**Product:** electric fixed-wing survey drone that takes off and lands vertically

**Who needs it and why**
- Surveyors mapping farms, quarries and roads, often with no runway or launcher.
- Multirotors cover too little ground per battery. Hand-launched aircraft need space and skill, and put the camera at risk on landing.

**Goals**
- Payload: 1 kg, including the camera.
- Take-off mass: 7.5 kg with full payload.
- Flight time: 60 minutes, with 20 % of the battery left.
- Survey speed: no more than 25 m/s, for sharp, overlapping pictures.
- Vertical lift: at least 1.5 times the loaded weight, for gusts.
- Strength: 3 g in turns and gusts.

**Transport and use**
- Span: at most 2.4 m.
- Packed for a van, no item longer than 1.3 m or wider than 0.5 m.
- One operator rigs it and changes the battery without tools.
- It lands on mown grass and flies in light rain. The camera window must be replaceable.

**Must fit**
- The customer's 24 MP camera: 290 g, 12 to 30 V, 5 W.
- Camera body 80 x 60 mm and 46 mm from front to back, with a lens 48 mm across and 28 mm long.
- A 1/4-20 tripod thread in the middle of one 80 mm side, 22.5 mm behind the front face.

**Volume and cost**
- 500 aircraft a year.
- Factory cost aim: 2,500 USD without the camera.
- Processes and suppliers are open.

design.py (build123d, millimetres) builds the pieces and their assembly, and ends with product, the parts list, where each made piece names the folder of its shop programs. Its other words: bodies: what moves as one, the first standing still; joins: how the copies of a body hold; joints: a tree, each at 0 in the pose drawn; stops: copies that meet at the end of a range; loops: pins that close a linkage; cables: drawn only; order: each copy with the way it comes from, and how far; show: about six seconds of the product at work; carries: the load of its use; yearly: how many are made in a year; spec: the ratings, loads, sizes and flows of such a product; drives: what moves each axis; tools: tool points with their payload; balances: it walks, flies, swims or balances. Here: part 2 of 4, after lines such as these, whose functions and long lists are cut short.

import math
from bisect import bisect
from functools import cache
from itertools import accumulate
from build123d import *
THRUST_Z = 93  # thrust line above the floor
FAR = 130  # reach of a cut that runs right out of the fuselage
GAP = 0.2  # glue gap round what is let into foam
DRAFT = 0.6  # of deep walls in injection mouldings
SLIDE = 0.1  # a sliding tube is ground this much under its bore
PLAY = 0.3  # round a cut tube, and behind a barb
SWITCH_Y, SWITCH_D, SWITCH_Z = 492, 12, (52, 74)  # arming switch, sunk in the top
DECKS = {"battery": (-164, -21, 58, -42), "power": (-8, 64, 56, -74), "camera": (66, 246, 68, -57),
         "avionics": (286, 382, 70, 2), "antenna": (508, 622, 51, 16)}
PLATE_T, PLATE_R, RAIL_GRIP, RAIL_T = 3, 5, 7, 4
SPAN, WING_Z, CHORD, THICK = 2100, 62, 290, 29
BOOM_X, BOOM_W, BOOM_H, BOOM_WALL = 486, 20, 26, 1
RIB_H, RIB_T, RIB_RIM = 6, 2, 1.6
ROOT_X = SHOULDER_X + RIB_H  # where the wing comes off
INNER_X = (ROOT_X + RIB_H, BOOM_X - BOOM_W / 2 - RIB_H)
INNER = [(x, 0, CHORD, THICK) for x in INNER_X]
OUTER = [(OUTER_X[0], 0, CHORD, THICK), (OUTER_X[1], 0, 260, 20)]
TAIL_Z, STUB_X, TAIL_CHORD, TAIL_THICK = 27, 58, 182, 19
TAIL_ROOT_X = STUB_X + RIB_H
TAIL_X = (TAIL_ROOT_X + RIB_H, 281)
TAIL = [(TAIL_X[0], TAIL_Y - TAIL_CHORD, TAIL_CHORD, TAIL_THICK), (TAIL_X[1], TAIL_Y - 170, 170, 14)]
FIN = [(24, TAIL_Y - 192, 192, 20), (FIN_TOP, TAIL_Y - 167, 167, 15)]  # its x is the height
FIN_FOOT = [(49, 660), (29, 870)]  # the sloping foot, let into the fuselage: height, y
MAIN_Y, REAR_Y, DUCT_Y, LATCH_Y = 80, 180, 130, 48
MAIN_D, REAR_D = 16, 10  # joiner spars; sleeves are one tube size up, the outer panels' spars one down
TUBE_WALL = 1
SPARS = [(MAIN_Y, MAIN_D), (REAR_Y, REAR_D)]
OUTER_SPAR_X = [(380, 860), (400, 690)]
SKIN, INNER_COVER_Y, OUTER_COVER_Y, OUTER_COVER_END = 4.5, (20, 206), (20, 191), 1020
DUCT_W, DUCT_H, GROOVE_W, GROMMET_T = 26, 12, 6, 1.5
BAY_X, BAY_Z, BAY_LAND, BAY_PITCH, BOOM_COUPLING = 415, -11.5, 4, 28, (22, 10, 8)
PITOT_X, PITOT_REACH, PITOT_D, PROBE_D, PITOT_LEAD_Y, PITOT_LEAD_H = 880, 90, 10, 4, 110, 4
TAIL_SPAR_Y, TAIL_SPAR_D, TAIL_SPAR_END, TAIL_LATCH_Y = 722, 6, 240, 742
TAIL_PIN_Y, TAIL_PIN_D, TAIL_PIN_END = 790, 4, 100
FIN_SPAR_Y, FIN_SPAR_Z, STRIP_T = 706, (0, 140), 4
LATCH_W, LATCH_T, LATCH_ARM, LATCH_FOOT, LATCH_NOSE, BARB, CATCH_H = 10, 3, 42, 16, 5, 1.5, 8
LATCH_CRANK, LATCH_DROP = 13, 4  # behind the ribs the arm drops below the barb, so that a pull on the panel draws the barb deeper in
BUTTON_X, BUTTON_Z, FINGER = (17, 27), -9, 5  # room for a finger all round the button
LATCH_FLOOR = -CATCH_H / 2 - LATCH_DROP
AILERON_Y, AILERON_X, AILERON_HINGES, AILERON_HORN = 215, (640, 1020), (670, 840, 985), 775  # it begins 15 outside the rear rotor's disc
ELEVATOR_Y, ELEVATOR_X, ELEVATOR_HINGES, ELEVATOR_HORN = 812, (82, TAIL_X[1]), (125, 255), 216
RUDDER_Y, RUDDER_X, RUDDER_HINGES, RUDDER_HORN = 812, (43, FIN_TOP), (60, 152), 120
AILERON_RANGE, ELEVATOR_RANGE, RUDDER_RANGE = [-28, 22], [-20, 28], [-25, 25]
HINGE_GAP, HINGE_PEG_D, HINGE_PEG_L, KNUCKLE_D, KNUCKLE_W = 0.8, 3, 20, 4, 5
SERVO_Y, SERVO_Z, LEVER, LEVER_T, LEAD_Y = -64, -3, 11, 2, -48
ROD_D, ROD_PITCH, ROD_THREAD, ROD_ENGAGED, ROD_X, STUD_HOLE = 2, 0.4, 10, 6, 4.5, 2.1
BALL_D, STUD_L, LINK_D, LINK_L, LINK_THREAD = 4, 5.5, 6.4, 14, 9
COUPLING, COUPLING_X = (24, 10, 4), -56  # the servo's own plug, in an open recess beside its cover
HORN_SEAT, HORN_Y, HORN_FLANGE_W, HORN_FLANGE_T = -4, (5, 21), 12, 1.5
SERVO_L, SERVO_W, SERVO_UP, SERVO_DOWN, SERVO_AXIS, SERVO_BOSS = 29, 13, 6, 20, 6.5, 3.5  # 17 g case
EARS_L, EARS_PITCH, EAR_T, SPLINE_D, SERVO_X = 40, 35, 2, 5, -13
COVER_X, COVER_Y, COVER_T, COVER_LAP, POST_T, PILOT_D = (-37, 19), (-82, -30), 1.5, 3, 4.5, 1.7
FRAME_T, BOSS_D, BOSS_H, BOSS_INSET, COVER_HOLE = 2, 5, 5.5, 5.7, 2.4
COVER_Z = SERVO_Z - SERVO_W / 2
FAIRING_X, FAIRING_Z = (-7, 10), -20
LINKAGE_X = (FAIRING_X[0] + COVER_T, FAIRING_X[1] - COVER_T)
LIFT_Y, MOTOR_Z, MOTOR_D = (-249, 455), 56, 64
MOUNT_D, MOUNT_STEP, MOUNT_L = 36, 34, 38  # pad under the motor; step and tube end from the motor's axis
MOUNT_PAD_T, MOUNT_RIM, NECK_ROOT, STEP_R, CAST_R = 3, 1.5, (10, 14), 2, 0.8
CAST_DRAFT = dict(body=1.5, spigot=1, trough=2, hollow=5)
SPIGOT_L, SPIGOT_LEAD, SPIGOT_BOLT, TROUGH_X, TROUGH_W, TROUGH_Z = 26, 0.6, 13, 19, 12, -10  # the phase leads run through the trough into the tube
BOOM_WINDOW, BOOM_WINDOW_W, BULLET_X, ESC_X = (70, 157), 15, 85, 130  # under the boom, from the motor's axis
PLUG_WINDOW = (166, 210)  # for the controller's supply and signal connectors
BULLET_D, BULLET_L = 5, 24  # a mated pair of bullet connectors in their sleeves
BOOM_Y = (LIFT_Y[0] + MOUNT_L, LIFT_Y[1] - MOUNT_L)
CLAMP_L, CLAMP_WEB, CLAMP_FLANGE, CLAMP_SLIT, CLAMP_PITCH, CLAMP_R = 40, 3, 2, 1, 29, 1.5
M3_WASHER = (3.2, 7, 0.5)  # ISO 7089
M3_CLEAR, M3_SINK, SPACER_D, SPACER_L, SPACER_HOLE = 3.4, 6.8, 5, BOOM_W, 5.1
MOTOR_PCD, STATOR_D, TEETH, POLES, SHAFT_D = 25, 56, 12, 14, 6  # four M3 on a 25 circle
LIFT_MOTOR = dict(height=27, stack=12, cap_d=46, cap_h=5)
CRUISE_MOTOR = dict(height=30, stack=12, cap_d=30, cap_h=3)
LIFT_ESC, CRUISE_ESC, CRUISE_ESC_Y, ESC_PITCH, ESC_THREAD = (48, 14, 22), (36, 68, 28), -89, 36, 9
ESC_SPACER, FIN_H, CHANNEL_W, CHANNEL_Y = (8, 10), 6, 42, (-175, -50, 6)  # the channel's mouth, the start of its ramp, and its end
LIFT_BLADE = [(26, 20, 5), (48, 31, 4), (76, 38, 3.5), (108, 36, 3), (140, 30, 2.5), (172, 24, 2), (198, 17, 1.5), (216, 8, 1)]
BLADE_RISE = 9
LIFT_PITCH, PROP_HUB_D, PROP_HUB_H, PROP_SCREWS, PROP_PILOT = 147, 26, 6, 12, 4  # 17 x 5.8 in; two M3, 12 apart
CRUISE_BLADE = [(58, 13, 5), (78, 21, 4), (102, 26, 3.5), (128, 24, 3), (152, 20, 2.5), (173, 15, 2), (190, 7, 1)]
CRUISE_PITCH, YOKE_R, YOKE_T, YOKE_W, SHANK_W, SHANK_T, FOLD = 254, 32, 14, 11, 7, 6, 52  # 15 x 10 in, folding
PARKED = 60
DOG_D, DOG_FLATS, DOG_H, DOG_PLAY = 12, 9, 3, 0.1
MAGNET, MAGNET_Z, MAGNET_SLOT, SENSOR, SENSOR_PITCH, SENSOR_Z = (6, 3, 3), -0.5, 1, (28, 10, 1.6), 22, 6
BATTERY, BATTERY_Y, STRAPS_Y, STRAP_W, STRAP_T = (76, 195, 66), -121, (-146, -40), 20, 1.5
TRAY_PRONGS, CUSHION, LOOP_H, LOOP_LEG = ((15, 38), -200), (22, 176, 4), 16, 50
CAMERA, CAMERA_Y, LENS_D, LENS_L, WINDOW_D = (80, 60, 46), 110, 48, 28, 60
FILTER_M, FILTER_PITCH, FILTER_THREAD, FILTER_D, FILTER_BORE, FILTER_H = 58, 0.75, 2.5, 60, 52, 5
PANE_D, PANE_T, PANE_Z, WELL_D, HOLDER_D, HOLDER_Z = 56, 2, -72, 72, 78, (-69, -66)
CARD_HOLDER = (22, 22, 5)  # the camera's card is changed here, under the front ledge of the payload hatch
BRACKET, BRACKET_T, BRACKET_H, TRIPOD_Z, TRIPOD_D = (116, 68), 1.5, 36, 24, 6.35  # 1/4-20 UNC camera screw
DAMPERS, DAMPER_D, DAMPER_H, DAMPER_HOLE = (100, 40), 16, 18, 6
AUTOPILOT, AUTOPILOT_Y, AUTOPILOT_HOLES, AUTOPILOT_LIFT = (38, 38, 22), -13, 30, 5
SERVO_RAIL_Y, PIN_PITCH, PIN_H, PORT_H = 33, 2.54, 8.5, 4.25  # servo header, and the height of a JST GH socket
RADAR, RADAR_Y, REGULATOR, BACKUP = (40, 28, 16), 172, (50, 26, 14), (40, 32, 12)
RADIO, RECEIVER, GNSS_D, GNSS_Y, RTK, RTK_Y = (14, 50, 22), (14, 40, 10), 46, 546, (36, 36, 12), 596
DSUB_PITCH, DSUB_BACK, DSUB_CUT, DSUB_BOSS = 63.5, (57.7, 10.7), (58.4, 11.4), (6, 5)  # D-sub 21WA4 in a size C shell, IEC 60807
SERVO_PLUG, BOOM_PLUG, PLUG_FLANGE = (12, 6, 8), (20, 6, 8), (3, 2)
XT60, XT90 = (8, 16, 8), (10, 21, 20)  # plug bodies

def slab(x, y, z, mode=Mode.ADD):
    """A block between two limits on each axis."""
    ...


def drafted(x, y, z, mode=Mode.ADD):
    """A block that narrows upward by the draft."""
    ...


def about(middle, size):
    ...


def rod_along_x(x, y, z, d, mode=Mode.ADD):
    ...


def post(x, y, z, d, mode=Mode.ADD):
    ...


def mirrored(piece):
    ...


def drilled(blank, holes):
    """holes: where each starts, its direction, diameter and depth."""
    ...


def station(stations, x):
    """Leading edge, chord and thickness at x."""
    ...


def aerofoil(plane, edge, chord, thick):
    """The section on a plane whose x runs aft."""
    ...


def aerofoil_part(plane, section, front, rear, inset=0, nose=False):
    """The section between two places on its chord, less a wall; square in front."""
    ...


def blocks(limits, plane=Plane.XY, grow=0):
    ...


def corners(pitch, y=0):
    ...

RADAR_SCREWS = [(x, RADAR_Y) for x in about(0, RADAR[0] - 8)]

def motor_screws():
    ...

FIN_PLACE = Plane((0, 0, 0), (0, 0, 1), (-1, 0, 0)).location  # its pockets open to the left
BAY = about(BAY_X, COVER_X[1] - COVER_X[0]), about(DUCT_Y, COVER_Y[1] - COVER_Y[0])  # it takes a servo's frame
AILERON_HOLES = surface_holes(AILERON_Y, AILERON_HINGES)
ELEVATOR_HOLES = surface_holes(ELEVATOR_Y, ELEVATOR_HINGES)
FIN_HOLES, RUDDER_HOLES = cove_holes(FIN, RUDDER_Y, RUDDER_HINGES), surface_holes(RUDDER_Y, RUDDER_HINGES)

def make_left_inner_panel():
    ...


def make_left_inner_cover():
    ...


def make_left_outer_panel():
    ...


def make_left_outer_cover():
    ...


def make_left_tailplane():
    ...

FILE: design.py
def control_surface(stations, hinge_y, span, hinges, horn):
    """Round-nosed about its hinge line, with notches for the hinges and the ball link, and a slot and seat for the horn."""
    with BuildPart() as surface:
        sections = [(x, station(stations, x)) for x in span]
        loft([aerofoil_part(Plane.YZ.offset(x), section, hinge_y, section[0] + section[1], nose=True) for x, section in sections], ruled=True)
        for x in hinges:
            slab(about(x, KNUCKLE_W + 1), (hinge_y - THICK, hinge_y + KNUCKLE_D), (-THICK, THICK), Mode.SUBTRACT)
        y = [hinge_y + v for v in HORN_Y]
        slab(about(horn, LEVER_T), y, (-THICK, 1), Mode.SUBTRACT)
        slab(about(horn, HORN_FLANGE_W + 2 * GAP), (hinge_y - THICK, y[1] + GAP), (-THICK, HORN_SEAT), Mode.SUBTRACT)
        slab((horn, horn + LINKAGE_X[1]), (hinge_y - THICK, y[0]), (-THICK, HORN_SEAT), Mode.SUBTRACT)
    return surface.part


def aileron_blank():
    return control_surface(OUTER, AILERON_Y, AILERON_X, AILERON_HINGES, AILERON_HORN)


def elevator_blank():
    return control_surface(TAIL, ELEVATOR_Y, ELEVATOR_X, ELEVATOR_HINGES, ELEVATOR_HORN)


def rudder_blank():
    return control_surface(FIN, RUDDER_Y, RUDDER_X, RUDDER_HINGES, RUDDER_HORN)


def make_left_aileron():
    return drilled(aileron_blank(), AILERON_HOLES)


def make_left_elevator():
    return drilled(elevator_blank(), ELEVATOR_HOLES)


def make_rudder():
    return drilled(rudder_blank(), RUDDER_HOLES)


def make_right_inner_panel():
    return mirrored(make_left_inner_panel())


def make_right_inner_cover():
    return mirrored(make_left_inner_cover())


def make_right_outer_panel():
    return mirrored(make_left_outer_panel())


def make_right_outer_cover():
    return mirrored(make_left_outer_cover())


def make_right_aileron():
    return mirrored(make_left_aileron())


def make_right_tailplane():
    return mirrored(make_left_tailplane())


def make_right_elevator():
    return mirrored(make_left_elevator())


def spar_strip(length, width):
    with BuildPart() as strip:
        with BuildSketch():
            Rectangle(length, width, align=(Align.MAX, Align.CENTER))
        extrude(amount=STRIP_T)
    return strip.part


def make_tail_spar_strip():
    return spar_strip(TAIL_SPAR_END - TAIL_X[0], TAIL_SPAR_D + 2 * TUBE_WALL)


def make_fin_spar_strip():
    return spar_strip(FIN_SPAR_Z[1] - FIN_FOOT[0][0], TAIL_SPAR_D)


def rib(section, bores, windows, plug_y=None):
    """A plate on z = 0, glued to the foam, with a rim and collars toward the joint. The aerofoil is symmetric, so a rib fits both sides."""
    edge, chord, _ = section
    with BuildPart() as piece:
        extrude(aerofoil(Plane.XY, *section), RIB_H, dir=(0, 0, 1))
        extrude(aerofoil_part(Plane.XY.offset(RIB_T), section, edge + 3, edge + chord - 8, RIB_RIM), RIB_H, dir=(0, 0, 1), mode=Mode.SUBTRACT)
        for y, d in bores:
            post(y, 0, (0, RIB_H), d + 2 * RIB_RIM)
            post(y, 0, (0, RIB_H), d + GAP, Mode.SUBTRACT)
        if plug_y:
            slab(about(plug_y, SERVO_PLUG[0] + 2 * RIB_RIM), about(0, SERVO_PLUG[1] + 2 * RIB_RIM), (0, RIB_H))
            windows = [*windows, plug_window(plug_y, SERVO_PLUG)]
        for y, w, h in windows:
            slab(about(y, w), about(0, h), (0, RIB_H), Mode.SUBTRACT)
    return piece.part


def latch_window(y):
    return y, LATCH_W + 1, CATCH_H


def plug_window(y, body):
    """Socket and plug are glued in while they are mated, so that they meet again when the panel slides home."""
    return y, body[0] + GAP, body[1] + GAP


def clamp_screws(y):
    return about(y, CLAMP_PITCH)


def make_root_rib():
    sleeves = [(y, d + 2 * TUBE_WALL) for y, d in SPARS]
    with BuildPart() as piece:
        add(rib(INNER[0][1:], sleeves, [latch_window(LATCH_Y)]))
        for y in about(DUCT_Y, DSUB_PITCH):
            post(y, 0, (-DSUB_BOSS[1] - 2, 0), DSUB_BOSS[0])
            post(y, 0, (-RIB_H - 2, RIB_T), 2.3, Mode.SUBTRACT)
        slab(about(DUCT_Y, DSUB_CUT[0]), about(0, DSUB_CUT[1]), (-RIB_H - 2, RIB_T), Mode.SUBTRACT)
    return piece.part


def cut_clamp_seats():
    for y, _ in SPARS:
        slab(about(y, CLAMP_L + 2 * GAP), about(0, 2 * THICK), (RIB_H - CLAMP_WEB, RIB_H), Mode.SUBTRACT)


def make_end_rib():
    """The inner panel's outer end: it carries the boom, holds the clamps' nuts captive, and lines the leads' way into the boom."""
    with BuildPart() as piece:
        add(rib(INNER[0][1:], [(y, d + 2 * TUBE_WALL) for y, d in SPARS], []))
        for grow, mode in ((GROMMET_T, Mode.ADD), (0, Mode.SUBTRACT)):
            slab(about(DUCT_Y, DUCT_W + 2 * grow), about(0, DUCT_H + 2 * grow), (0, RIB_H + GROMMET_T), mode)
        screws = [(y, 0) for middle, _ in SPARS for y in clamp_screws(middle)]
        for y, _ in screws:
            post(y, 0, (-2.5, RIB_H), 9)
            post(y, 0, (0, RIB_H), M3_CLEAR, Mode.SUBTRACT)
        with BuildSketch():
            with Locations(screws):
                RegularPolygon(2.85, 6, major_radius=False)
        extrude(amount=-3, mode=Mode.SUBTRACT)
        cut_clamp_seats()
    return piece.part


def make_panel_rib():
    with BuildPart() as piece:
        add(rib(OUTER[0][1:], [(y, d - 2 * TUBE_WALL) for y, d in SPARS], [latch_window(LATCH_Y), plug_window(DUCT_Y, BOOM_PLUG)]))
        cut_clamp_seats()
    return piece.part


def make_tail_rib():
    bores = [(TAIL_SPAR_Y, TAIL_SPAR_D + 2 * TUBE_WALL), (TAIL_PIN_Y, TAIL_PIN_D)]
    return rib(TAIL[0][1:], bores, [latch_window(TAIL_LATCH_Y)], ELEVATOR_Y + LEAD_Y)


def make_latch():
    """A cranked spring arm on a boxed foot. The barb hooks behind x = 0; pressing the button lifts it."""
    low, high, end = -CATCH_H / 2, CATCH_H / 2, LATCH_ARM + LATCH_FOOT
    with BuildPart() as latch:
        with BuildSketch(Plane.XZ) as profile:
            Polygon((-LATCH_NOSE, low + 1.2), (-1 - PLAY, low - BARB), (-PLAY, low - BARB), (-PLAY, low), (LATCH_CRANK, low), (BUTTON_X[0], BUTTON_Z),
                    (BUTTON_X[1], BUTTON_Z), (BUTTON_X[1] + 1, LATCH_FLOOR), (end, LATCH_FLOOR), (end, high), (LATCH_ARM, high),
                    (LATCH_ARM, LATCH_FLOOR + LATCH_T), (LATCH_CRANK + 1 + LATCH_DROP, LATCH_FLOOR + LATCH_T), (LATCH_CRANK + 1, low + LATCH_T),
                    (-LATCH_NOSE, low + LATCH_T), align=None)
            fillet([v for v in profile.vertices() if math.isclose(v.Y, LATCH_FLOOR + LATCH_T) or math.isclose(v.X, LATCH_CRANK)], 1)
            with Locations((LATCH_ARM + LATCH_FOOT / 2, (LATCH_FLOOR + high) / 2)):
                RectangleRounded(LATCH_FOOT - 5, high - LATCH_FLOOR - 5, 1, mode=Mode.SUBTRACT)
        extrude(amount=LATCH_W / 2, both=True)
    return latch.part


def make_horn():
    """x runs aft from the hinge line. The tongue goes into the surface's slot as far as the flange."""
    with BuildPart() as horn:
        with BuildSketch(Plane.XZ):
            Polygon((HORN_Y[0], 1), (HORN_Y[0], HORN_SEAT), (-1, HORN_SEAT), (-3, -LEVER), (1, -LEVER - 2.8), (HORN_Y[1], HORN_SEAT - HORN_FLANGE_T),
                    (HORN_Y[1], 1), align=None)
            with Locations((0, -LEVER)):
                Circle(3.2)
                Circle(STUD_HOLE / 2, mode=Mode.SUBTRACT)
        extrude(amount=LEVER_T / 2, both=True)
        slab((HORN_Y[0] - 2, HORN_Y[1]), about(0, HORN_FLANGE_W), (HORN_SEAT - HORN_FLANGE_T, HORN_SEAT))
    return horn.part


EAR_Y = about(SERVO_Y - SERVO_AXIS + SERVO_L / 2, EARS_PITCH)
COVER_HOLES = [((SERVO_X, y, SERVO_Z), (-1, 0, 0), PILOT_D, POST_T + 1) for y in EAR_Y]
COVER_SCREWS = [(x, y) for x in (COVER_X[0] + BOSS_INSET, COVER_X[1] - BOSS_INSET) for y in (COVER_Y[0] + BOSS_INSET, COVER_Y[1] - BOSS_INSET)]


def make_servo_frame():
    """Glued in the foam; its bosses take the cover's screws. It fits both sides."""
    with BuildPart() as frame:
        extrude(blocks([(COVER_X, COVER_Y)], Plane.XY.offset(COVER_Z)), FRAME_T)
        with BuildSketch(Plane.XY.offset(COVER_Z)) as opening:
            with Locations((sum(COVER_X) / 2, sum(COVER_Y) / 2)):
                Rectangle(*(high - low - 2 * COVER_LAP for low, high in (COVER_X, COVER_Y)))
            with Locations([(x + math.copysign(1, x), y + math.copysign(1, y - sum(COVER_Y) / 2)) for x, y in COVER_SCREWS]):
                RectangleRounded(BOSS_D + 3, BOSS_D + 3, 2, mode=Mode.SUBTRACT)
        extrude(opening.sketch, FRAME_T, mode=Mode.SUBTRACT)
        for x, y in COVER_SCREWS:
            post(x, y, (COVER_Z, COVER_Z + BOSS_H), BOSS_D)
            post(x, y, (COVER_Z, COVER_Z + BOSS_H), PILOT_D, Mode.SUBTRACT)
    return frame.part


def servo_cover_blank():
    """A screwed lid that carries the servo on two posts, with a fairing over the arm and pushrod."""
    def fairing(wall):
        x = FAIRING_X[0] + wall, FAIRING_X[1] - wall
        with BuildPart() as blister:
            with BuildSketch(Plane.YZ.offset(x[0])):
                with BuildLine():
                    nose, deepest, end = (COVER_Y[0] + 1 + 1.5 * wall, COVER_Z), (SERVO_Y - 4, FAIRING_Z + wall), (COVER_Y[1], FAIRING_Z + 2 + wall)
                    TangentArc(deepest, nose, tangent=(-1, 0))
                    Polyline(deepest, (SERVO_Y + 8, deepest[1]), end, (COVER_Y[1], COVER_Z), nose)
                make_face()
            extrude(amount=x[1] - x[0], dir=(1, 0, 0))
            with BuildSketch(Plane((sum(x) / 2, SERVO_Y, COVER_Z), x_dir=(1, 0, 0), z_dir=(0, 0, -1))):
                Rectangle(x[1] - x[0], FAR)
            extrude(amount=-FAIRING_Z, taper=DRAFT, mode=Mode.INTERSECT)
        return blister.part

    with BuildPart() as cover:
        extrude(blocks([(COVER_X, COVER_Y)], Plane.XY.offset(COVER_Z)), -COVER_T)
        add(fairing(0))
        add(fairing(COVER_T), mode=Mode.SUBTRACT)
        for y in EAR_Y:
            drafted((SERVO_X - POST_T, SERVO_X), about(y, EARS_PITCH - SERVO_L - 0.4), (COVER_Z, SERVO_Z + 3.5))
        for x, y in COVER_SCREWS:
            post(x, y, (COVER_Z - COVER_T, COVER_Z), COVER_HOLE, Mode.SUBTRACT)
    return cover.part


def make_left_servo_cover():
    return drilled(servo_cover_blank(), COVER_HOLES)


def make_right_servo_cover():
    return mirrored(make_left_servo_cover())


BAY_SCREWS = [(x - sum(COVER_X) / 2, y - sum(COVER_Y) / 2) for x, y in COVER_SCREWS]


def make_plug_cover():
    """The flat lid of the bay where a boom is unplugged."""
    with BuildPart() as cover:
        extrude(blocks([[about(0, high - low) for low, high in BAY]]), COVER_T)
        for x, y in BAY_SCREWS:
            post(x, y, (0, COVER_T), COVER_HOLE, Mode.SUBTRACT)
    return cover.part


ROD_L = round(math.hypot(SERVO_Y, SERVO_Z) - 2 * (LINK_L - ROD_ENGAGED))


def make_pushrod():
    """Straight wire, threaded at both ends."""
    with BuildPart() as rod:
        rod_along_x(about(0, ROD_L), 0, 0, ROD_D)
    return rod.part


# ======== Booms

CLAMP_W, CLAMP_H = BOOM_H + 2 * CLAMP_FLANGE, CLAMP_WEB + (BOOM_W - CLAMP_SLIT) / 2


def clamp_half(bore):
    """A channel that wraps half the boom and is bonded to it; its screws clamp spacers that cross the tube. The web's outside is z = 0."""
    with BuildPart() as half:
        with BuildSketch():
            RectangleRounded(CLAMP_L, CLAMP_W, CLAMP_R)
        extrude(amount=-CLAMP_H)
        slab(about(0, CLAMP_L), about(0, BOOM_H + PLAY), (-CLAMP_H, -CLAMP_WEB), Mode.SUBTRACT)
        CounterSinkHole(bore / 2, bore / 2 + 0.5, counter_sink_angle=90)
        with Locations([(x, 0) for x in clamp_screws(0)]):
            CounterSinkHole(M3_CLEAR / 2, M3_SINK / 2, counter_sink_angle=90)
    return half.part


def make_main_clamp():
    return clamp_half(MAIN_D - 2 * TUBE_WALL)


def make_rear_clamp():
    return clamp_half(REAR_D - 2 * TUBE_WALL)


MOUNT_PAD_Z, MOUNT_END = MOTOR_Z - WING_Z, MOUNT_L + SPIGOT_L
SPIGOT_W, SPIGOT_H = BOOM_W - 2 * BOOM_WALL - PLAY, BOOM_H - 2 * BOOM_WALL - PLAY
MOUNT_HOLES = [((MOUNT_L + SPIGOT_BOLT, -BOOM_W / 2, 0), (0, 1, 0), SPACER_HOLE, BOOM_W),
               *(((x, y, MOUNT_PAD_Z), (0, 0, -1), d, MOUNT_PAD_T + 1) for x, y, d in ((0, 0, 10), *((x, y, M3_CLEAR) for x, y in motor_screws())))]


def mount_hollow():
    """Room for the screw heads under the motor pad."""
    with BuildPart() as hollow:
        with BuildSketch(Plane.XY.offset(-BOOM_H / 2)):
            Circle(MOUNT_D / 2 - MOUNT_RIM)
        extrude(amount=MOUNT_PAD_Z - MOUNT_PAD_T + BOOM_H / 2, taper=CAST_DRAFT["hollow"])
        fillet(hollow.edges().group_by(Axis.Z)[-1], CAST_R)
    return hollow.part


def motor_mount_blank():
    """The boom's end: motor pad, a flared neck, a collar and a spigot into the tube. x runs inboard along the boom."""
    bottom, (x, y) = -BOOM_H / 2, NECK_ROOT
    lean = BOOM_H * math.tan(math.radians(CAST_DRAFT["body"]))
    with BuildPart() as trough:
        with BuildSketch(Plane.XY.offset(TROUGH_Z)):
            with Locations((TROUGH_X, 0)):
                RectangleRounded(MOUNT_END, TROUGH_W, STEP_R, align=(Align.MIN, Align.CENTER))
        extrude(amount=BOOM_H, taper=-CAST_DRAFT["trough"])
        fillet(trough.edges().group_by(Axis.Z)[0], CAST_R)
    with BuildPart() as mount:
        with BuildSketch(Plane.XY.offset(bottom)):
            Circle(MOUNT_D / 2)
            Polygon((x, -y), (MOUNT_L, -BOOM_W / 2), (MOUNT_L, BOOM_W / 2), (x, y), align=None)
        extrude(amount=BOOM_H, taper=CAST_DRAFT["body"])
        with BuildSketch(Plane.XZ) as motor_room:
            Polygon((-MOUNT_D, MOUNT_PAD_Z), (MOUNT_STEP, MOUNT_PAD_Z), (MOUNT_STEP + lean, MOUNT_PAD_Z + BOOM_H), (-MOUNT_D, MOUNT_PAD_Z + BOOM_H), align=None)
            fillet(motor_room.vertices().sort_by_distance((MOUNT_STEP, MOUNT_PAD_Z))[0], STEP_R)
        extrude(amount=MOUNT_D, both=True, mode=Mode.SUBTRACT)
        with BuildSketch(Plane.XY.offset(-SPIGOT_H / 2)):
            with Locations((MOUNT_END, 0)):
                Rectangle(SPIGOT_L + 2, SPIGOT_W, align=(Align.MAX, Align.CENTER))
        extrude(amount=SPIGOT_H, taper=CAST_DRAFT["spigot"])
        chamfer(mount.edges().filter_by_position(Axis.X, MOUNT_END - 1, MOUNT_END - 0.05), SPIGOT_LEAD)
        add(trough.part, mode=Mode.SUBTRACT)
        add(mount_hollow(), mode=Mode.SUBTRACT)
    return mount.part


def make_motor_mount():
    return drilled(motor_mount_blank(), MOUNT_HOLES)


# ======== Bought pieces

def tube(d, length, less=0):
    with BuildPart() as piece:
        with BuildSketch():
            Circle((d - less) / 2)
            Circle(d / 2 - TUBE_WALL, mode=Mode.SUBTRACT)
        extrude(amount=length)
        chamfer(piece.edges().filter_by(GeomType.CIRCLE).group_by(SortBy.RADIUS)[-1], 0.3)
    return piece.part


SLEEVE_END = INNER_X[1] + RIB_H - CLAMP_WEB  # sleeves and joiners stop at the clamps
JOINER_L, TAIL_SPAR_L = 2 * SLEEVE_END - 1, 2 * TAIL_SPAR_END - 1


def make_main_centre_sleeve():
    return tube(MAIN_D + 2 * TUBE_WALL, 2 * ROOT_X)


def make_rear_centre_sleeve():
    return tube(REAR_D + 2 * TUBE_WALL, 2 * ROOT_X)


def make_main_wing_sleeve():
    return tube(MAIN_D + 2 * TUBE_WALL, SLEEVE_END - ROOT_X)


def make_rear_wing_sleeve():
    return tube(REAR_D + 2 * TUBE_WALL, SLEEVE_END - ROOT_X)


def make_main_spar():
    return tube(MAIN_D, JOINER_L, SLIDE)


def make_rear_spar():
    return tube(REAR_D, JOINER_L, SLIDE)


def make_main_outer_spar():
    return tube(MAIN_D - 2 * TUBE_WALL, OUTER_SPAR_X[0][1] - OUTER_SPAR_X[0][0], SLIDE)


def make_rear_outer_spar():
    return tube(REAR_D - 2 * TUBE_WALL, OUTER_SPAR_X[1][1] - OUTER_SPAR_X[1][0], SLIDE)


def make_tail_centre_sleeve():
    return tube(TAIL_SPAR_D + 2 * TUBE_WALL, 2 * TAIL_ROOT_X)


def make_tail_sleeve():
    return tube(TAIL_SPAR_D + 2 * TUBE_WALL, TAIL_SPAR_END - TAIL_ROOT_X)


def make_tail_spar():
    return tube(TAIL_SPAR_D, TAIL_SPAR_L, SLIDE)


def make_tail_pin():
    return tube(TAIL_PIN_D, 2 * TAIL_PIN_END, SLIDE)


def make_fin_spar():
    return tube(TAIL_SPAR_D, FIN_SPAR_Z[1] - FIN_SPAR_Z[0])


def make_main_boom_sleeve():
    """It leads the outer panel's spar across the boom, clear of the leads."""
    return tube(MAIN_D, BOOM_W)


def make_rear_boom_sleeve():
    return tube(REAR_D, BOOM_W)


SPIGOT_BOLTS_Y = (BOOM_Y[0] + SPIGOT_BOLT, BOOM_Y[1] - SPIGOT_BOLT)


def make_left_boom():
    """Carbon tube, cut and pierced by the tube maker. x runs aft, y up and z outboard."""
    with BuildPart() as boom:
        with BuildSketch(Plane.YZ.offset(BOOM_Y[0])):
            RectangleRounded(BOOM_H, BOOM_W, BOOM_WALL)
            Rectangle(BOOM_H - 2 * BOOM_WALL, BOOM_W - 2 * BOOM_WALL, mode=Mode.SUBTRACT)
        extrude(amount=BOOM_Y[1] - BOOM_Y[0])
        through = about(0, BOOM_W)
        for y, d in SPARS:
            post(y, 0, through, d + GAP / 2, Mode.SUBTRACT)
        for y in (*clamp_screws(MAIN_Y), *clamp_screws(REAR_Y), *SPIGOT_BOLTS_Y):
            post(y, 0, through, SPACER_HOLE, Mode.SUBTRACT)
        slab(*(about(middle, size + 2 * (GROMMET_T + PLAY)) for middle, size in ((DUCT_Y, DUCT_W), (0, DUCT_H))), (-BOOM_W, 0), Mode.SUBTRACT)
        for y, w, h in (latch_window(LATCH_Y), plug_window(DUCT_Y, BOOM_PLUG)):
            slab(about(y, w), about(0, h), (0, BOOM_W), Mode.SUBTRACT)
        # Each controller goes in, is cooled, and is parted from its motor through a window below; from the harness, through a second
        with BuildSketch(Plane.XZ) as windows:
            for near, far in (BOOM_WINDOW, PLUG_WINDOW):
                with Locations([(end + way * (near + far) / 2, 0) for end, way in zip(LIFT_Y, (1, -1))]):
                    RectangleRounded(far - near, BOOM_WINDOW_W, 3)
        extrude(windows.sketch, BOOM_H, mode=Mode.SUBTRACT)
    return boom.part


def make_right_boom():
    with BuildPart() as boom:
        add(make_left_boom())
        mirror(about=Plane.XZ, mode=Mode.REPLACE)
    return boom.part


def spacer_tube(d, length):
    with BuildPart() as spacer:
        post(0, 0, (-length, 0), d)
        chamfer(spacer.edges().filter_by(GeomType.CIRCLE), 0.1)
        Hole(1.6)
    return spacer.part


def make_spacer():
    return spacer_tube(SPACER_D, SPACER_L)


def make_controller_spacer():
    return spacer_tube(*ESC_SPACER)


# Outrunners: the base lies on z = 0; two 686 bearings, 12 teeth, 14 magnets
BASE_T, BELL_T, BELL_Z, SHAFT_Z, AIR_GAP, TUBE_D, BEARING = 4, 2, 5.5, 0.5, 0.4, 20, (SHAFT_D, 13, 5)


def bearing_seats(height):
    return 2, height - 4 - BEARING[2]


def motor_base(height, **_):
    with BuildPart() as base:
        with BuildSketch():
            Circle(MOTOR_D / 2 - 0.5)
            with PolarLocations(22, 4):
                RectangleRounded(10, 20, 4, mode=Mode.SUBTRACT)
            with Locations(motor_screws()):
                Circle(1.5, mode=Mode.SUBTRACT)
        extrude(amount=BASE_T)
        post(0, 0, (0, height - 4), TUBE_D)
        low, high = bearing_seats(height)
        for z, d in (((0, height), BEARING[1] - 2), ((0, low + BEARING[2]), BEARING[1]), ((high, height), BEARING[1])):
            post(0, 0, z, d, Mode.SUBTRACT)
    return base.part


def motor_stator(height, stack, **_):
    with BuildPart() as stator:
        with BuildSketch(Plane.XY.offset((BASE_T + height - BELL_T) / 2)) as stamping:
            Circle(STATOR_D / 2)
            Circle(TUBE_D / 2, mode=Mode.SUBTRACT)
            with PolarLocations(STATOR_D / 2 - 6, TEETH):
                Rectangle(13, 1.5, mode=Mode.SUBTRACT)
        extrude(stamping.sketch, stack / 2, both=True)
        with BuildSketch(Plane.XY.offset((BASE_T + height - BELL_T) / 2)):
            with PolarLocations(STATOR_D / 2 - 7, TEETH, 180 / TEETH):
                Rectangle(10, 6.5)  # coil ends
        extrude(amount=stack / 2 + 3.5, both=True)
    return stator.part


def motor_bell(height, stack, cap_d, **_):
    ring = STATOR_D / 2 + AIR_GAP + 2
    with BuildPart() as bell:
        with BuildSketch(Plane.XZ):
            Polygon((ring, BELL_Z), (MOTOR_D / 2, BELL_Z), (MOTOR_D / 2, height - 1), (MOTOR_D / 2 - 1, height), (cap_d / 2 - 2, height),
                    (cap_d / 2 - 2, height - BELL_T), (ring, height - BELL_T), align=None)
        revolve(axis=Axis.Z)
        with BuildSketch(Plane.XY.offset((BASE_T + height - BELL_T) / 2)):
            with PolarLocations(ring - 0.9, POLES):
                Rectangle(2.2, 10)  # magnets
        extrude(amount=stack / 2, both=True)
    return bell.part


def motor_shaft(height, cap_d, cap_h, stud_d, stud_l, screws, **_):
    """Shaft, circlip and the vented cap that the propeller sits on."""
    top = height + cap_h
    with BuildPart() as shaft:
        post(0, 0, (height, top), cap_d)
        chamfer(shaft.edges().sort_by(Axis.Z)[-1], 0.8)
        post(0, 0, (height - 3.9, height), SHAFT_D + 2)
        post(0, 0, (SHAFT_Z, height), SHAFT_D - 0.04)
        post(0, 0, (1.2, 1.9), SHAFT_D + 3)
        post(0, 0, (top, top + stud_l), stud_d)
        with PolarLocations(cap_d / 3 + 0.5, 6, 30):
            Cylinder(cap_d / 12, 4 * top, mode=Mode.SUBTRACT)
        for x in screws:
            post(x, 0, (height, top), 3, Mode.SUBTRACT)
    return shaft.part


CRUISE_TOP, CRUISE_STUD = CRUISE_MOTOR["height"] + CRUISE_MOTOR["cap_h"], YOKE_T + 8


def make_lift_motor_base():
    return motor_base(**LIFT_MOTOR)


def make_lift_motor_stator():
    return motor_stator(**LIFT_MOTOR)


def make_lift_motor_bell():
    return motor_bell(**LIFT_MOTOR)


def make_lift_motor_shaft():
    return motor_shaft(**LIFT_MOTOR, stud_d=PROP_PILOT - 0.05, stud_l=4, screws=about(0, PROP_SCREWS))


def make_cruise_motor_base():
    return motor_base(**CRUISE_MOTOR)


def make_cruise_motor_stator():
    return motor_stator(**CRUISE_MOTOR)


def make_cruise_motor_bell():
    return motor_bell(**CRUISE_MOTOR)


def drive_dog(z, play=0):
    """A round boss with two flats, which lie along the blades."""
    with BuildSketch(Plane.XY.offset(z)) as dog:
        Circle((DOG_D + play) / 2)
        Rectangle(2 * DOG_D, DOG_FLATS + play, mode=Mode.INTERSECT)
    return dog.sketch


def make_cruise_motor_shaft():
    """The dog on its cap and the magnet's slot in its tail are in line."""
    with BuildPart() as dog:
        extrude(drive_dog(CRUISE_TOP), DOG_H)
        chamfer(dog.edges().group_by(Axis.Z)[-1], 0.5)
    with BuildPart() as shaft:
        add(motor_shaft(**CRUISE_MOTOR, stud_d=SHAFT_D, stud_l=CRUISE_STUD, screws=()))
        add(dog.part)
        post(0, 0, (MAGNET_Z - MAGNET_SLOT, SHAFT_Z), SHAFT_D - 0.04)
        slab(about(0, 2 * SHAFT_D), about(0, MAGNET[1] + 0.05), (MAGNET_Z - MAGNET_SLOT, MAGNET_Z), Mode.SUBTRACT)
    return shaft.part


def motor_bearing():
    with BuildPart() as bearing:
        post(0, 0, (0, BEARING[2]), BEARING[1])
        Hole(BEARING[0] / 2)
    return bearing.part


def make_lift_motor_bearing():
    return motor_bearing()


def make_cruise_motor_bearing():
    return motor_bearing()


def blade_section(x, z, chord, thick, twist):
    """A lens with blunt edges, turned by the blade's angle."""
    plane = Plane((x, 0, z), (0, math.cos(math.radians(twist)), math.sin(math.radians(twist))), (1, 0, 0))
    top, bottom = ([plane.from_local_coords((u * chord / 2, way * v * thick / 2)) for u, v in ((-1, 0.3), (0, 1), (1, 0.3))] for way in (1, -1))
    return Face(Wire([Edge.make_spline(top), Edge.make_line(top[-1], bottom[-1]), Edge.make_spline(bottom[::-1]), Edge.make_line(bottom[0], top[0])]))


def pitch_angle(pitch, radius):
    return math.degrees(math.atan(pitch / (2 * math.pi * radius)))

def lift_propeller(hand):
    """The blades rise from the hub, so that they clear the boom by 15."""
    with BuildPart() as blade:
        root = blade_section(9, PROP_HUB_H / 2, 14, 5, 0)
        loft([root, *(blade_section(r, min(2 + r / 5.5, BLADE_RISE), c, t, hand * min(pitch_angle(LIFT_PITCH, r), r / 2)) for r, c, t in LIFT_BLADE)])
    with BuildPart() as propeller:
        post(0, 0, (0, PROP_HUB_H), PROP_HUB_D)
        with PolarLocations(0, 2):
            add(blade.part)
        for x, d in ((0, PROP_PILOT), *((x, 3.2) for x in about(0, PROP_SCREWS))):
            post(x, 0, (0, 2 * PROP_HUB_H), d, Mode.SUBTRACT)
    return propeller.part


def make_anticlockwise_propeller():
    return lift_propeller(1)


def make_clockwise_propeller():
    return lift_propeller(-1)


def make_propeller_yoke():
    """Its forks stop each blade when it is straight and when it is folded."""
    with BuildPart() as yoke:
        with BuildSketch(Plane.XZ):
            with Locations((0, YOKE_T / 2)):
                SlotCenterToCenter(2 * YOKE_R, YOKE_T - 3)
        extrude(amount=YOKE_W / 2, both=True)
        post(0, 0, (0, YOKE_T), 16)
        Hole(SHAFT_D / 2 + 0.03)
        extrude(drive_dog(0, DOG_PLAY), DOG_H + PLAY, mode=Mode.SUBTRACT)
        for way in (1, -1):
            with BuildSketch(Plane((way * YOKE_R, 0, YOKE_T / 2), (way, 0, 0), (0, -way, 0))) as fork:
                for angle in (0, -FOLD):
                    with Locations(Rot(0, 0, angle) * Pos(YOKE_T / 2, 0)):
                        SlotCenterToCenter(YOKE_T, SHANK_W + 0.04)
            extrude(fork.sketch, SHANK_T / 2 + 0.1, both=True, mode=Mode.SUBTRACT)
            with Locations((way * YOKE_R, 0, YOKE_T / 2)):
                Cylinder(1.5, YOKE_W + 3, rotation=(90, 0, 0))
    return yoke.part


def make_propeller_blade():
    with BuildPart() as blade:
        with BuildSketch(Plane.XZ):
            with Locations((4, 0)):
                SlotCenterToCenter(8, SHANK_W)
            Circle(1.55, mode=Mode.SUBTRACT)
        extrude(amount=SHANK_T / 2, both=True)
        root = blade_section(8, 0, 5.6, 5, pitch_angle(CRUISE_PITCH, YOKE_R + 8))
        loft([root, *(blade_section(r - YOKE_R, 0, c, t, pitch_angle(CRUISE_PITCH, r)) for r, c, t in CRUISE_BLADE)])
    return blade.part


def make_servo_case():
    """The ears' underside is z = 0 and the output's axis is z."""
    middle = SERVO_L / 2 - SERVO_AXIS
    with BuildPart() as case:
        slab(about(middle, SERVO_L), about(0, SERVO_W), (-SERVO_DOWN, SERVO_UP))
        fillet(case.edges().filter_by(Axis.Z), 0.8)
        slab(about(middle, EARS_L), about(0, SERVO_W), (0, EAR_T))
        post(0, 0, (SERVO_UP, SERVO_UP + SERVO_BOSS), 11)
        post(6.5, 0, (SERVO_UP, SERVO_UP + SERVO_BOSS), 6)
        post(0, 0, (SERVO_UP, SERVO_UP + SERVO_BOSS), SPLINE_D + 0.1, Mode.SUBTRACT)
        for x in about(middle, EARS_PITCH):
            post(x, 0, (0, EAR_T), 2.4, Mode.SUBTRACT)
    return case.part


def make_servo_arm():
    """Output spline with its arm and screw."""
    with BuildPart() as arm:
        with BuildSketch(Plane.XY.offset(-SERVO_X)):
            with Locations((LEVER / 2, 0)):
                SlotCenterToCenter(LEVER, 4.6)
            with Locations((LEVER, 0)):
                Circle(STUD_HOLE / 2, mode=Mode.SUBTRACT)
        extrude(amount=LEVER_T / 2, both=True)
        post(0, 0, (SERVO_UP + 0.1, -SERVO_X), SPLINE_D)
        post(0, 0, (SERVO_UP + SERVO_BOSS + 0.5, LEVER_T / 2 - SERVO_X), 7.4)
        post(0, 0, (-SERVO_X, LEVER_T - SERVO_X), 3.6)
    return arm.part


BALL_Z = ROD_X - LEVER_T / 2


def make_ball_stud():
    """Its hexagon bears on z = 0."""
    with BuildPart() as stud:
        with BuildSketch():
            RegularPolygon(BALL_D / 2, 6, major_radius=False)
        extrude(amount=1.2)
        post(0, 0, (-STUD_L, BALL_Z), ROD_D)
        with Locations((0, 0, BALL_Z)):
            Sphere(BALL_D / 2)
    return stud.part


def make_ball_link():
    """A cup that snaps over the ball at the origin, on a tapped shank."""
    with BuildPart() as link:
        post(0, 0, (-1.2, LINK_D / 2 - 0.5), LINK_D)
        rod_along_x((BALL_D / 2, LINK_L), 0, 0, 3.8)
        Sphere(BALL_D / 2 + 0.02, mode=Mode.SUBTRACT)
        rod_along_x((LINK_L - LINK_THREAD, LINK_L), 0, 0, ROD_D, Mode.SUBTRACT)
    return link.part


def mated_coupling(size):
    """Plug and socket, mated and locked."""
    with BuildPart() as coupling:
        Box(*size)
        chamfer(coupling.edges().filter_by(Axis.X), 0.5)
    return coupling.part


def make_servo_coupling():
    return mated_coupling(COUPLING)


def make_boom_coupling():
    return mated_coupling(BOOM_COUPLING)


def make_bullet_connector():
    with BuildPart() as bullet:
        rod_along_x(about(0, BULLET_L), 0, 0, BULLET_D)
        chamfer(bullet.edges().filter_by(GeomType.CIRCLE), 0.3)
    return bullet.part


def make_hinge_fork():
    """The fixed half of a hinge point; its pin is the y axis."""
    with BuildPart() as fork:
        Cylinder(KNUCKLE_D / 2, KNUCKLE_W, rotation=(90, 0, 0))
        slab((-KNUCKLE_D, 0), about(0, KNUCKLE_W), about(0, HINGE_PEG_D + 0.2))
        slab((-KNUCKLE_D / 2 - 0.3, KNUCKLE_D), about(0, 2.4), about(0, 2 * KNUCKLE_D), Mode.SUBTRACT)
        Cylinder(0.6, KNUCKLE_W, rotation=(90, 0, 0))
        rod_along_x((-HINGE_PEG_L, -KNUCKLE_D), 0, 0, HINGE_PEG_D - 0.05)
    return fork.part


def make_hinge_eye():
    with BuildPart() as eye:
        Cylinder(KNUCKLE_D / 2, 2.2, rotation=(90, 0, 0))
        slab((0, 3), about(0, 2.2), about(0, 1.8))
        Cylinder(0.65, KNUCKLE_W, rotation=(90, 0, 0), mode=Mode.SUBTRACT)
        rod_along_x((2.6, HINGE_PEG_L), 0, 0, HINGE_PEG_D - 0.05)
    return eye.part


DSUB_FLANGE, DSUB_FRONT, DSUB_POWER, DSUB_PIN_PITCH = (12.5, 69.3, 0.8), (7.9, 55.3), (17, 24), 2.77
DSUB_PINS = [*((0, way * y, 3.6) for way in (-1, 1) for y in DSUB_POWER),
             *((x, (k - (count - 1) / 2) * DSUB_PIN_PITCH, 1) for x, count in ((1.4, 9), (-1.4, 8)) for k in range(count))]


def dsub(male):
    """D-sub 21WA4: a pair of power contacts for each lift motor, and 17 signal contacts. The flange's back is z = 0."""
    t = DSUB_FLANGE[2]
    with BuildPart() as connector:
        with BuildSketch():
            RectangleRounded(*DSUB_FLANGE[:2], 1)
            with Locations([(0, y) for y in about(0, DSUB_PITCH)]):
                Circle(1.55, mode=Mode.SUBTRACT)
        extrude(amount=t)
        slab(about(0, DSUB_BACK[1]), about(0, DSUB_BACK[0]), (-8, 0))
        for grow, mode in ((0.5, Mode.ADD), (0.1, Mode.SUBTRACT)) if male else ((0, Mode.ADD),):
            with BuildSketch(Plane.XY.offset(t)):
                RectangleRounded(DSUB_FRONT[0] + 2 * grow, DSUB_FRONT[1] + 2 * grow, 2.5 + grow)
            extrude(amount=6, mode=mode)
        for x, y, d in DSUB_PINS:
            post(x, y, (t, t + 6), d if male else d + 0.05, Mode.ADD if male else Mode.SUBTRACT)
    return connector.part


def make_wing_plug():
    return dsub(True)


def make_wing_socket():
    return dsub(False)


# Contacts and guide pins: x, y, diameter, length
SERVO_PINS = [(k * PIN_PITCH, 0, 1, 5) for k in (-1, 0, 1)]
BOOM_PINS = [*(((k - 1.5) * PIN_PITCH, y, 1, 4) for k in range(4) for y in about(0, PIN_PITCH)), *((x, 0, 2.5, 7) for x in about(0, BOOM_PLUG[0] - 5))]


def panel_connector(body, pins, male, flanged=False):
    """It mates on z = 0 as its panel slides home: the pins are pointed, and their holes flared."""
    with BuildPart() as connector:
        slab(about(0, body[0]), about(0, body[1]), (-body[2], 0))
        if flanged:
            slab(*(about(0, size + 2 * PLUG_FLANGE[0]) for size in body[:2]), (-PLUG_FLANGE[1], 0))
        for x, y, d, length in pins:
            if male:
                post(x, y, (0, length), d)
                chamfer(connector.edges().filter_by(GeomType.CIRCLE).sort_by_distance((x, y, length))[0], 0.3 * d)
            else:
                with Locations((x, y)):
                    CounterSinkHole(d / 2 + 0.025, d / 2 + 0.6, length + 0.5, counter_sink_angle=70)
    return connector.part


def make_servo_plug():
    return panel_connector(SERVO_PLUG, SERVO_PINS, True)


def make_servo_socket():
    return panel_connector(SERVO_PLUG, SERVO_PINS, False)


def make_boom_plug():
    return panel_connector(BOOM_PLUG, BOOM_PINS, True, flanged=True)


def make_boom_socket():
    return panel_connector(BOOM_PLUG, BOOM_PINS, False, flanged=True)


def power_connector(size, plug):
    """XT series, keyed by two chamfers. The socket stands on z = 0 with its nose up; the plug slips over the nose."""
    w, l, h = size
    with BuildPart() as connector:
        for inset, z, mode in ((0, (h, 2 * h + 6), Mode.ADD), (1, (h, h + 7), Mode.SUBTRACT)) if plug else ((0, (0, h), Mode.ADD), (0.98, (h, h + 6.5), Mode.ADD)):
            with BuildSketch(Plane.XY.offset(z[0])) as outline:
                Rectangle(w - 2 * inset, l - 2 * inset)
                chamfer(outline.vertices().group_by(Axis.Y)[0], 2)
            extrude(amount=z[1] - z[0], mode=mode)
    return connector.part


def make_power_socket():
    return power_connector(XT60, False)


def make_power_plug():
    return power_connector(XT60, True)


def make_battery_socket():
    return power_connector(XT90, False)


def make_battery_plug():
    return power_connector(XT90, True)


def module_case(size, r=2):
    with BuildPart() as box:
        with BuildSketch():
            RectangleRounded(*size[:2], r)
        extrude(amount=size[2])
        chamfer(box.edges().group_by(Axis.Z)[-1], 0.8)
    return box.part


def finned(size, along_x):
    """A controller hanging from z = 0, with its heat sink's fins below."""
    w, l, h = size
    with BuildPart() as controller:
        slab(about(0, w), about(0, l), (-h, 0))
        with Locations((0, 0, -h)):
            with GridLocations(4, 4, *((1, int(l // 4)) if along_x else (int(w // 4) - 1, 1))):
                Box(*((w, 2) if along_x else (2, l)), 2 * FIN_H, mode=Mode.SUBTRACT)
    return controller.part


def make_lift_controller():
    return finned(LIFT_ESC, True)


def make_cruise_controller():
    with BuildPart() as controller:
        add(finned(CRUISE_ESC, False))
        for y in about(0, ESC_PITCH):
            post(0, y, (-ESC_THREAD, 0), 3, Mode.SUBTRACT)
    return controller.part


def make_battery():
    with BuildPart() as pack:
        slab(about(0, BATTERY[0]), about(0, BATTERY[1]), (0, BATTERY[2]))
        fillet(pack.edges(), 3)
    return pack.part


def make_battery_strap():
    w, h = BATTERY[0], BATTERY[2] + CUSHION[2] + PLATE_T
    with BuildPart() as strap:
        with BuildSketch(Plane.XZ):
            with Locations((0, h / 2 - PLATE_T)):
                RectangleRounded(w + 2 * STRAP_T, h + 2 * STRAP_T, STRAP_T)
                Rectangle(w, h, mode=Mode.SUBTRACT)
        extrude(amount=STRAP_W / 2, both=True)
    return strap.part


def make_lifting_loop():
    """Webbing, stuck down both sides of the pack and slack over its top at z = 0."""
    with BuildPart() as loop:
        with BuildSketch(Plane.XZ):
            for grow, mode in ((STRAP_T, Mode.ADD), (0, Mode.SUBTRACT)):
                half = BATTERY[0] / 2 + grow
                with BuildLine():
                    Polyline((-half, 0), (-half, -LOOP_LEG), (half, -LOOP_LEG), (half, 0))
                    ThreePointArc((half, 0), (0, LOOP_H + grow), (-half, 0))
                make_face(mode=mode)
        extrude(amount=STRAP_W / 2, both=True)
    return loop.part


def make_camera_pane():
    with BuildPart() as pane:
        post(0, 0, (0, PANE_T), PANE_D)
    return pane.part


def make_pane_rim():
    """The filter's knurled ring; its shoulder is z = 0."""
    # The filter's own spring ring, which holds the glass, is drawn in one with the rim
    with BuildPart() as rim:
        post(0, 0, (-FILTER_H, 0), FILTER_D)
        post(0, 0, (0, FILTER_THREAD), FILTER_M)
        chamfer(rim.edges().sort_by(Axis.Z)[0], 0.5)
        Hole(FILTER_BORE / 2)
        post(0, 0, (PANE_Z - HOLDER_Z[0], PANE_Z + PANE_T - HOLDER_Z[0]), PANE_D, Mode.SUBTRACT)
    return rim.part


def make_pane_holder():
    with BuildPart() as holder:
        post(0, 0, (0, HOLDER_Z[1] - HOLDER_Z[0]), HOLDER_D)
        chamfer(holder.edges().filter_by(GeomType.CIRCLE), 0.3)
        Hole(FILTER_M / 2)
    return holder.part


def make_card_holder():
    """Its slot faces aft."""
    with BuildPart() as holder:
        add(module_case(CARD_HOLDER))
        slab(about(0, 11.4), (CARD_HOLDER[1] / 2 - 14, CARD_HOLDER[1] / 2), about(CARD_HOLDER[2] / 2, 1.2), Mode.SUBTRACT)
    return holder.part


def make_camera():
    """It stands on its front face, z = 0, and looks down."""
    with BuildPart() as camera:
        add(module_case(CAMERA, 4))
        chamfer(camera.edges().group_by(Axis.Z)[0], BRACKET_T)
        post(0, 0, (-LENS_L, 0), LENS_D)
        post(0, 0, (-LENS_L, 2 - LENS_L), LENS_D - 10, Mode.SUBTRACT)
        with Locations((0, -CAMERA[1] / 2, TRIPOD_Z - BRACKET_T)):
            Cylinder(TRIPOD_D / 2, 16, rotation=(90, 0, 0), mode=Mode.SUBTRACT)
    return camera.part


def make_camera_screw():
    with BuildPart() as knob:
        post(0, 0, (0, 5), 16)
        with PolarLocations(8.4, 12):
            Cylinder(1, 10, mode=Mode.SUBTRACT)
        post(0, 0, (-8, 0), TRIPOD_D)
    return knob.part


def make_damper():
    """A rubber ball whose necks button into the plates."""
    top = DAMPER_H + BRACKET_T
    with BuildPart() as damper:
        with BuildSketch(Plane.XZ):
            with BuildLine():
                neck, lip = DAMPER_HOLE / 2, DAMPER_HOLE / 2 + 0.8
                Polyline((4.5, DAMPER_H), (neck, DAMPER_H), (neck, top), (lip, top), (neck - 0.5, top + 2), (1.5, top + 2), (1.5, -PLATE_T - 2),
                         (neck - 0.5, -PLATE_T - 2), (lip, -PLATE_T), (neck, -PLATE_T), (neck, 0), (4.5, 0))
                ThreePointArc((4.5, 0), (DAMPER_D / 2, DAMPER_H / 2), (4.5, DAMPER_H))
            make_face()
        revolve(axis=Axis.Z)
    return damper.part


def make_autopilot():
    """A module on four tapped feet; it plugs into the carrier between them."""
    with BuildPart() as module:
        with Locations((0, 0, AUTOPILOT_LIFT)):
            add(module_case(AUTOPILOT, 4))
        for x, y in corners((AUTOPILOT_HOLES, AUTOPILOT_HOLES)):
            post(x, y, (0, AUTOPILOT_LIFT), 5.5)
            post(x, y, (0, 6), 3, Mode.SUBTRACT)
    return module.part


def make_radar():
    with BuildPart() as radar:
        add(module_case(RADAR))
        for x, _ in RADAR_SCREWS:
            post(x, 0, (0, 5), 3, Mode.SUBTRACT)
    return radar.part


def make_regulator():
    return module_case(REGULATOR)


def make_backup_sensors():
    return module_case(BACKUP)


def make_telemetry_radio():
    return module_case(RADIO)


def make_receiver():
    return module_case(RECEIVER)


def make_survey_antenna():
    return module_case(RTK, 6)


def make_satellite_receiver():
    with BuildPart() as puck:
        post(0, 0, (0, 14), GNSS_D)
        fillet(puck.edges().sort_by(Axis.Z)[-1], 5)
    return puck.part


def make_arming_switch():
    with BuildPart() as switch:
        post(0, 0, (SWITCH_Z[0], SWITCH_Z[1] - 1.5), SWITCH_D - 0.05)
        post(0, 0, (SWITCH_Z[0], SWITCH_Z[1]), 8)
    return switch.part


def make_pitot():
    """A straight probe, with its static holes, on a slim pressure sensor that sits in the wing's nose."""
    body, probe, end = (PITOT_D - 0.05) / 2, PROBE_D / 2, OUTER_COVER_Y[0]
    with BuildPart() as pitot:
        with BuildSketch():
            Polygon((0, end), (0, 20 - PITOT_REACH), (0.8, 20 - PITOT_REACH), (0.8, -PITOT_REACH), (1.1, -PITOT_REACH), (probe, 3 - PITOT_REACH),
                    (probe, -20), (body, -10), (body, end - 0.5), (body - 0.5, end), align=None)
        revolve(axis=Axis.Y)
        for across in (0, 90):
            with Locations((0, 8 * PROBE_D - PITOT_REACH, 0)):
                Cylinder(0.4, 2 * PROBE_D, rotation=(0, across, 0), mode=Mode.SUBTRACT)
    return pitot.part


def make_parking_sensor():
    """A small board; its chip faces the magnet."""
    with BuildPart() as sensor:
        with BuildSketch():
            RectangleRounded(*SENSOR[:2], 2)
            with GridLocations(SENSOR_PITCH, 0, 2, 1):
                Circle(COVER_HOLE / 2, mode=Mode.SUBTRACT)
        extrude(amount=SENSOR[2])
        slab(about(0, 5), about(0, 4), (-1.5, 0))
    return sensor.part


def make_magnet():
    with BuildPart() as magnet:
        slab(about(0, MAGNET[0]), about(0, MAGNET[1]), (-MAGNET[2], 0))
        chamfer(magnet.edges().filter_by(Axis.X), 0.2)
    return magnet.part


HEXAGON_STANDOFF_M = 3  # thread, major diameter
HEXAGON_STANDOFF_L = 10  # length
HEXAGON_STANDOFF_AF = 5.5  # width across flats
HEXAGON_STANDOFF_DEPTH = 5.0  # thread depth from each end; half of L where it runs right through


def make_hexagon_standoff_standoff():
    up = (Align.CENTER, Align.CENTER, Align.MIN)
    with BuildPart() as standoff:
        Cylinder(0.59 * HEXAGON_STANDOFF_AF, HEXAGON_STANDOFF_L, align=up)
        chamfer(standoff.edges().filter_by(GeomType.CIRCLE), 0.08 * HEXAGON_STANDOFF_AF)  # turned ends, which cut the hexagon's corners
        with BuildSketch():
            RegularPolygon(HEXAGON_STANDOFF_AF / 2, 6, major_radius=False, rotation=30)
        extrude(amount=HEXAGON_STANDOFF_L, mode=Mode.INTERSECT)
        with Locations((0, 0, 0), (0, 0, HEXAGON_STANDOFF_L - HEXAGON_STANDOFF_DEPTH)):
            Cylinder(HEXAGON_STANDOFF_M / 2, HEXAGON_STANDOFF_DEPTH, align=up, mode=Mode.SUBTRACT)  # threads, at their major diameter
    return standoff.part


def screw(d, length, head, socket):
    """head: its outline from the shank outward, as radius and height; socket: width and floor of the recess."""
    with BuildPart() as piece:
        with BuildSketch(Plane.XZ):
            tip = [(0, -length), (0.38 * d, -length), (d / 2, 0.12 * d - length)] if d >= 3 else [(0, -length), (0.1 * d, -length), (d / 2, 0.8 * d - length)]
            Polygon(*tip, *head, (0, head[-1][1]), align=None)
        revolve(axis=Axis.Z)
        with BuildSketch(Plane.XY.offset(socket[1])):
            RegularPolygon(socket[0] / 2, 6, major_radius=False)
        extrude(amount=d, mode=Mode.SUBTRACT)
    return piece.part


BUTTON_HEAD = [(1.5, 0), (2.85, 0), (2.85, 0.25), (2.6, 0.66), (1.3, 1.65)], (2, 0.6)  # ISO 7380 M3
SUNK_HEAD = [(1.5, -1.86), (3.36, 0)], (2, -1.1)  # ISO 10642 M3


def make_short_screw():
    return screw(3, 6, *BUTTON_HEAD)


def make_propeller_screw():
    return screw(3, 10, *BUTTON_HEAD)


def make_mount_bolt():
    return screw(3, 25, *BUTTON_HEAD)


def make_tray_screw():
    return screw(3, 20, *BUTTON_HEAD)


def make_clamp_screw():
    return screw(3, 35, *SUNK_HEAD)


def make_connector_screw():
    return screw(2.9, 9.5, [(1.45, 0), (2.75, 0), (2.75, 1.39), (1.8, 2.41)], (2, 1))


def make_servo_screw():
    return screw(2.2, 6.5, [(1.1, 0), (2.1, 0), (2.1, 1.06), (1.4, 1.83)], (1.5, 0.8))


def make_washer():
    with BuildPart() as washer:
        post(0, 0, (0, M3_WASHER[2]), M3_WASHER[1])
        Hole(M3_WASHER[0] / 2)
    return washer.part


def locknut(d, flats, hexagon, height):
    with BuildPart() as nut:
        with BuildSketch():
            RegularPolygon(flats / 2, 6, major_radius=False)
        extrude(amount=hexagon)
        post(0, 0, (hexagon, height), 0.9 * flats)
        Hole(d / 2)
    return nut.part


def make_locknut():
    return locknut(3, 5.5, 2.4, 4)


def make_stud_nut():
    return locknut(2, 4, 1.6, 2.2)


def make_propeller_nut():
    return locknut(6, 10, 5.2, 7)


# ======== Places

UP, STANDOFF_H = Pos(0, 0, THRUST_Z), HEXAGON_STANDOFF_L
WING, TAILPLANE = UP * Pos(0, 0, WING_Z), UP * Pos(0, 0, TAIL_Z)
SIDES = {"left": 1, "right": -1}
X, Y, Z, DOWN = (1, 0, 0), (0, 1, 0), (0, 0, 1), (0, 0, -1)


def at(origin, x=X, z=Z, side=1, base=UP):
    """A place on the left side, or its image on the right for a piece that is symmetric about its own XZ plane."""
    origin, x, z = ((side * v[0], v[1], v[2]) for v in (origin, x, z))
    return base * Plane(origin, x, z).location


def both(*places):
    """Each of the places on the left, then each on the right."""
    return [at(origin, x, z, side, base) for side in SIDES.values() for origin, x, z, base in places]


def spanwise(x, y, base, way=1, up=0):
    return (x, y, up), Y, (way, 0, 0), base


def deck_place(name, x=0, y=0, above=-PLATE_T, z=Z):
    return at((x, y, DECKS[name][3] + above), z=z)


class Surface:
    """A control surface: its plane, side, hinge line, horn, hinges, range and the foam that carries it."""

    def __init__(self, name, base, side, hinge_y, horn, hinges, travel, carrier, seat=None):
        self.name, self.base, self.side, self.hinge_y, self.horn, self.hinges, self.travel = name, base, side, hinge_y, horn, hinges, travel
        self.copy, self.carrier, self.seat = name.capitalize() + "-1", carrier, seat or carrier

    def place(self, origin=(0, 0, 0), x=X, z=Z):
        return at((self.horn + origin[0], self.hinge_y + origin[1], origin[2]), x, z, self.side, self.base)

    def point(self, *origin):
        return list(self.place(origin).position)

    def way(self, *direction):
        return list(Vector(self.point(*direction)) - Vector(self.point(0, 0, 0)))


SURFACES = [*(Surface(f"{n} aileron", WING, s, AILERON_Y, AILERON_HORN, AILERON_HINGES, AILERON_RANGE, f"{n.capitalize()} outer panel-1",
                      f"{n.capitalize()} outer cover-1") for n, s in SIDES.items()),
            *(Surface(f"{n} elevator", TAILPLANE, s, ELEVATOR_Y, ELEVATOR_HORN, ELEVATOR_HINGES, ELEVATOR_RANGE, f"{n.capitalize()} tailplane-1")
              for n, s in SIDES.items()),
            Surface("rudder", UP * FIN_PLACE, 1, RUDDER_Y, RUDDER_HORN, RUDDER_HINGES, RUDDER_RANGE, "Fin-1")]
ARM_PIN, HORN_PIN = (0, SERVO_Y, SERVO_Z - LEVER), (0, 0, -LEVER)
ROD_WAY = (0, -SERVO_Y, -SERVO_Z)
ROD_ENDS = [(ARM_PIN, ROD_WAY), (HORN_PIN, (0, SERVO_Y, SERVO_Z))]
HINGE_PLACES = [s.place((x - s.horn, 0, 0), Y) for s in SURFACES for x in s.hinges]

# Lift units: name, side, y, the way inboard along the boom, and the hand of the propeller; diagonal rotors turn alike.
# The front left one turns clockwise from above: a yaw command twists the wings, and with these hands the tilted thrust yaws the same way
LIFTS = [(f"{end} {n} rotor", side, y, way, -side * way) for n, side in SIDES.items() for end, y, way in zip(("front", "rear"), LIFT_Y, (1, -1))]
MOUNTS = [at((BOOM_X, y, WING_Z), (0, way, 0), side=side) for _, side, y, way, _ in LIFTS]
LIFT_BASES = [m * Pos(0, 0, MOUNT_PAD_Z) for m in MOUNTS]
LIFT_ROTORS = [UP * Pos(side * BOOM_X, y, MOTOR_Z) * Rot(0, 0, PARKED) for _, side, y, _, _ in LIFTS]
PROP_Z = LIFT_MOTOR["height"] + LIFT_MOTOR["cap_h"]
LIFT_BULLETS = [(0, -2.5), (-2.8, -7.5), (2.8, -7.5)]  # across the boom, and up
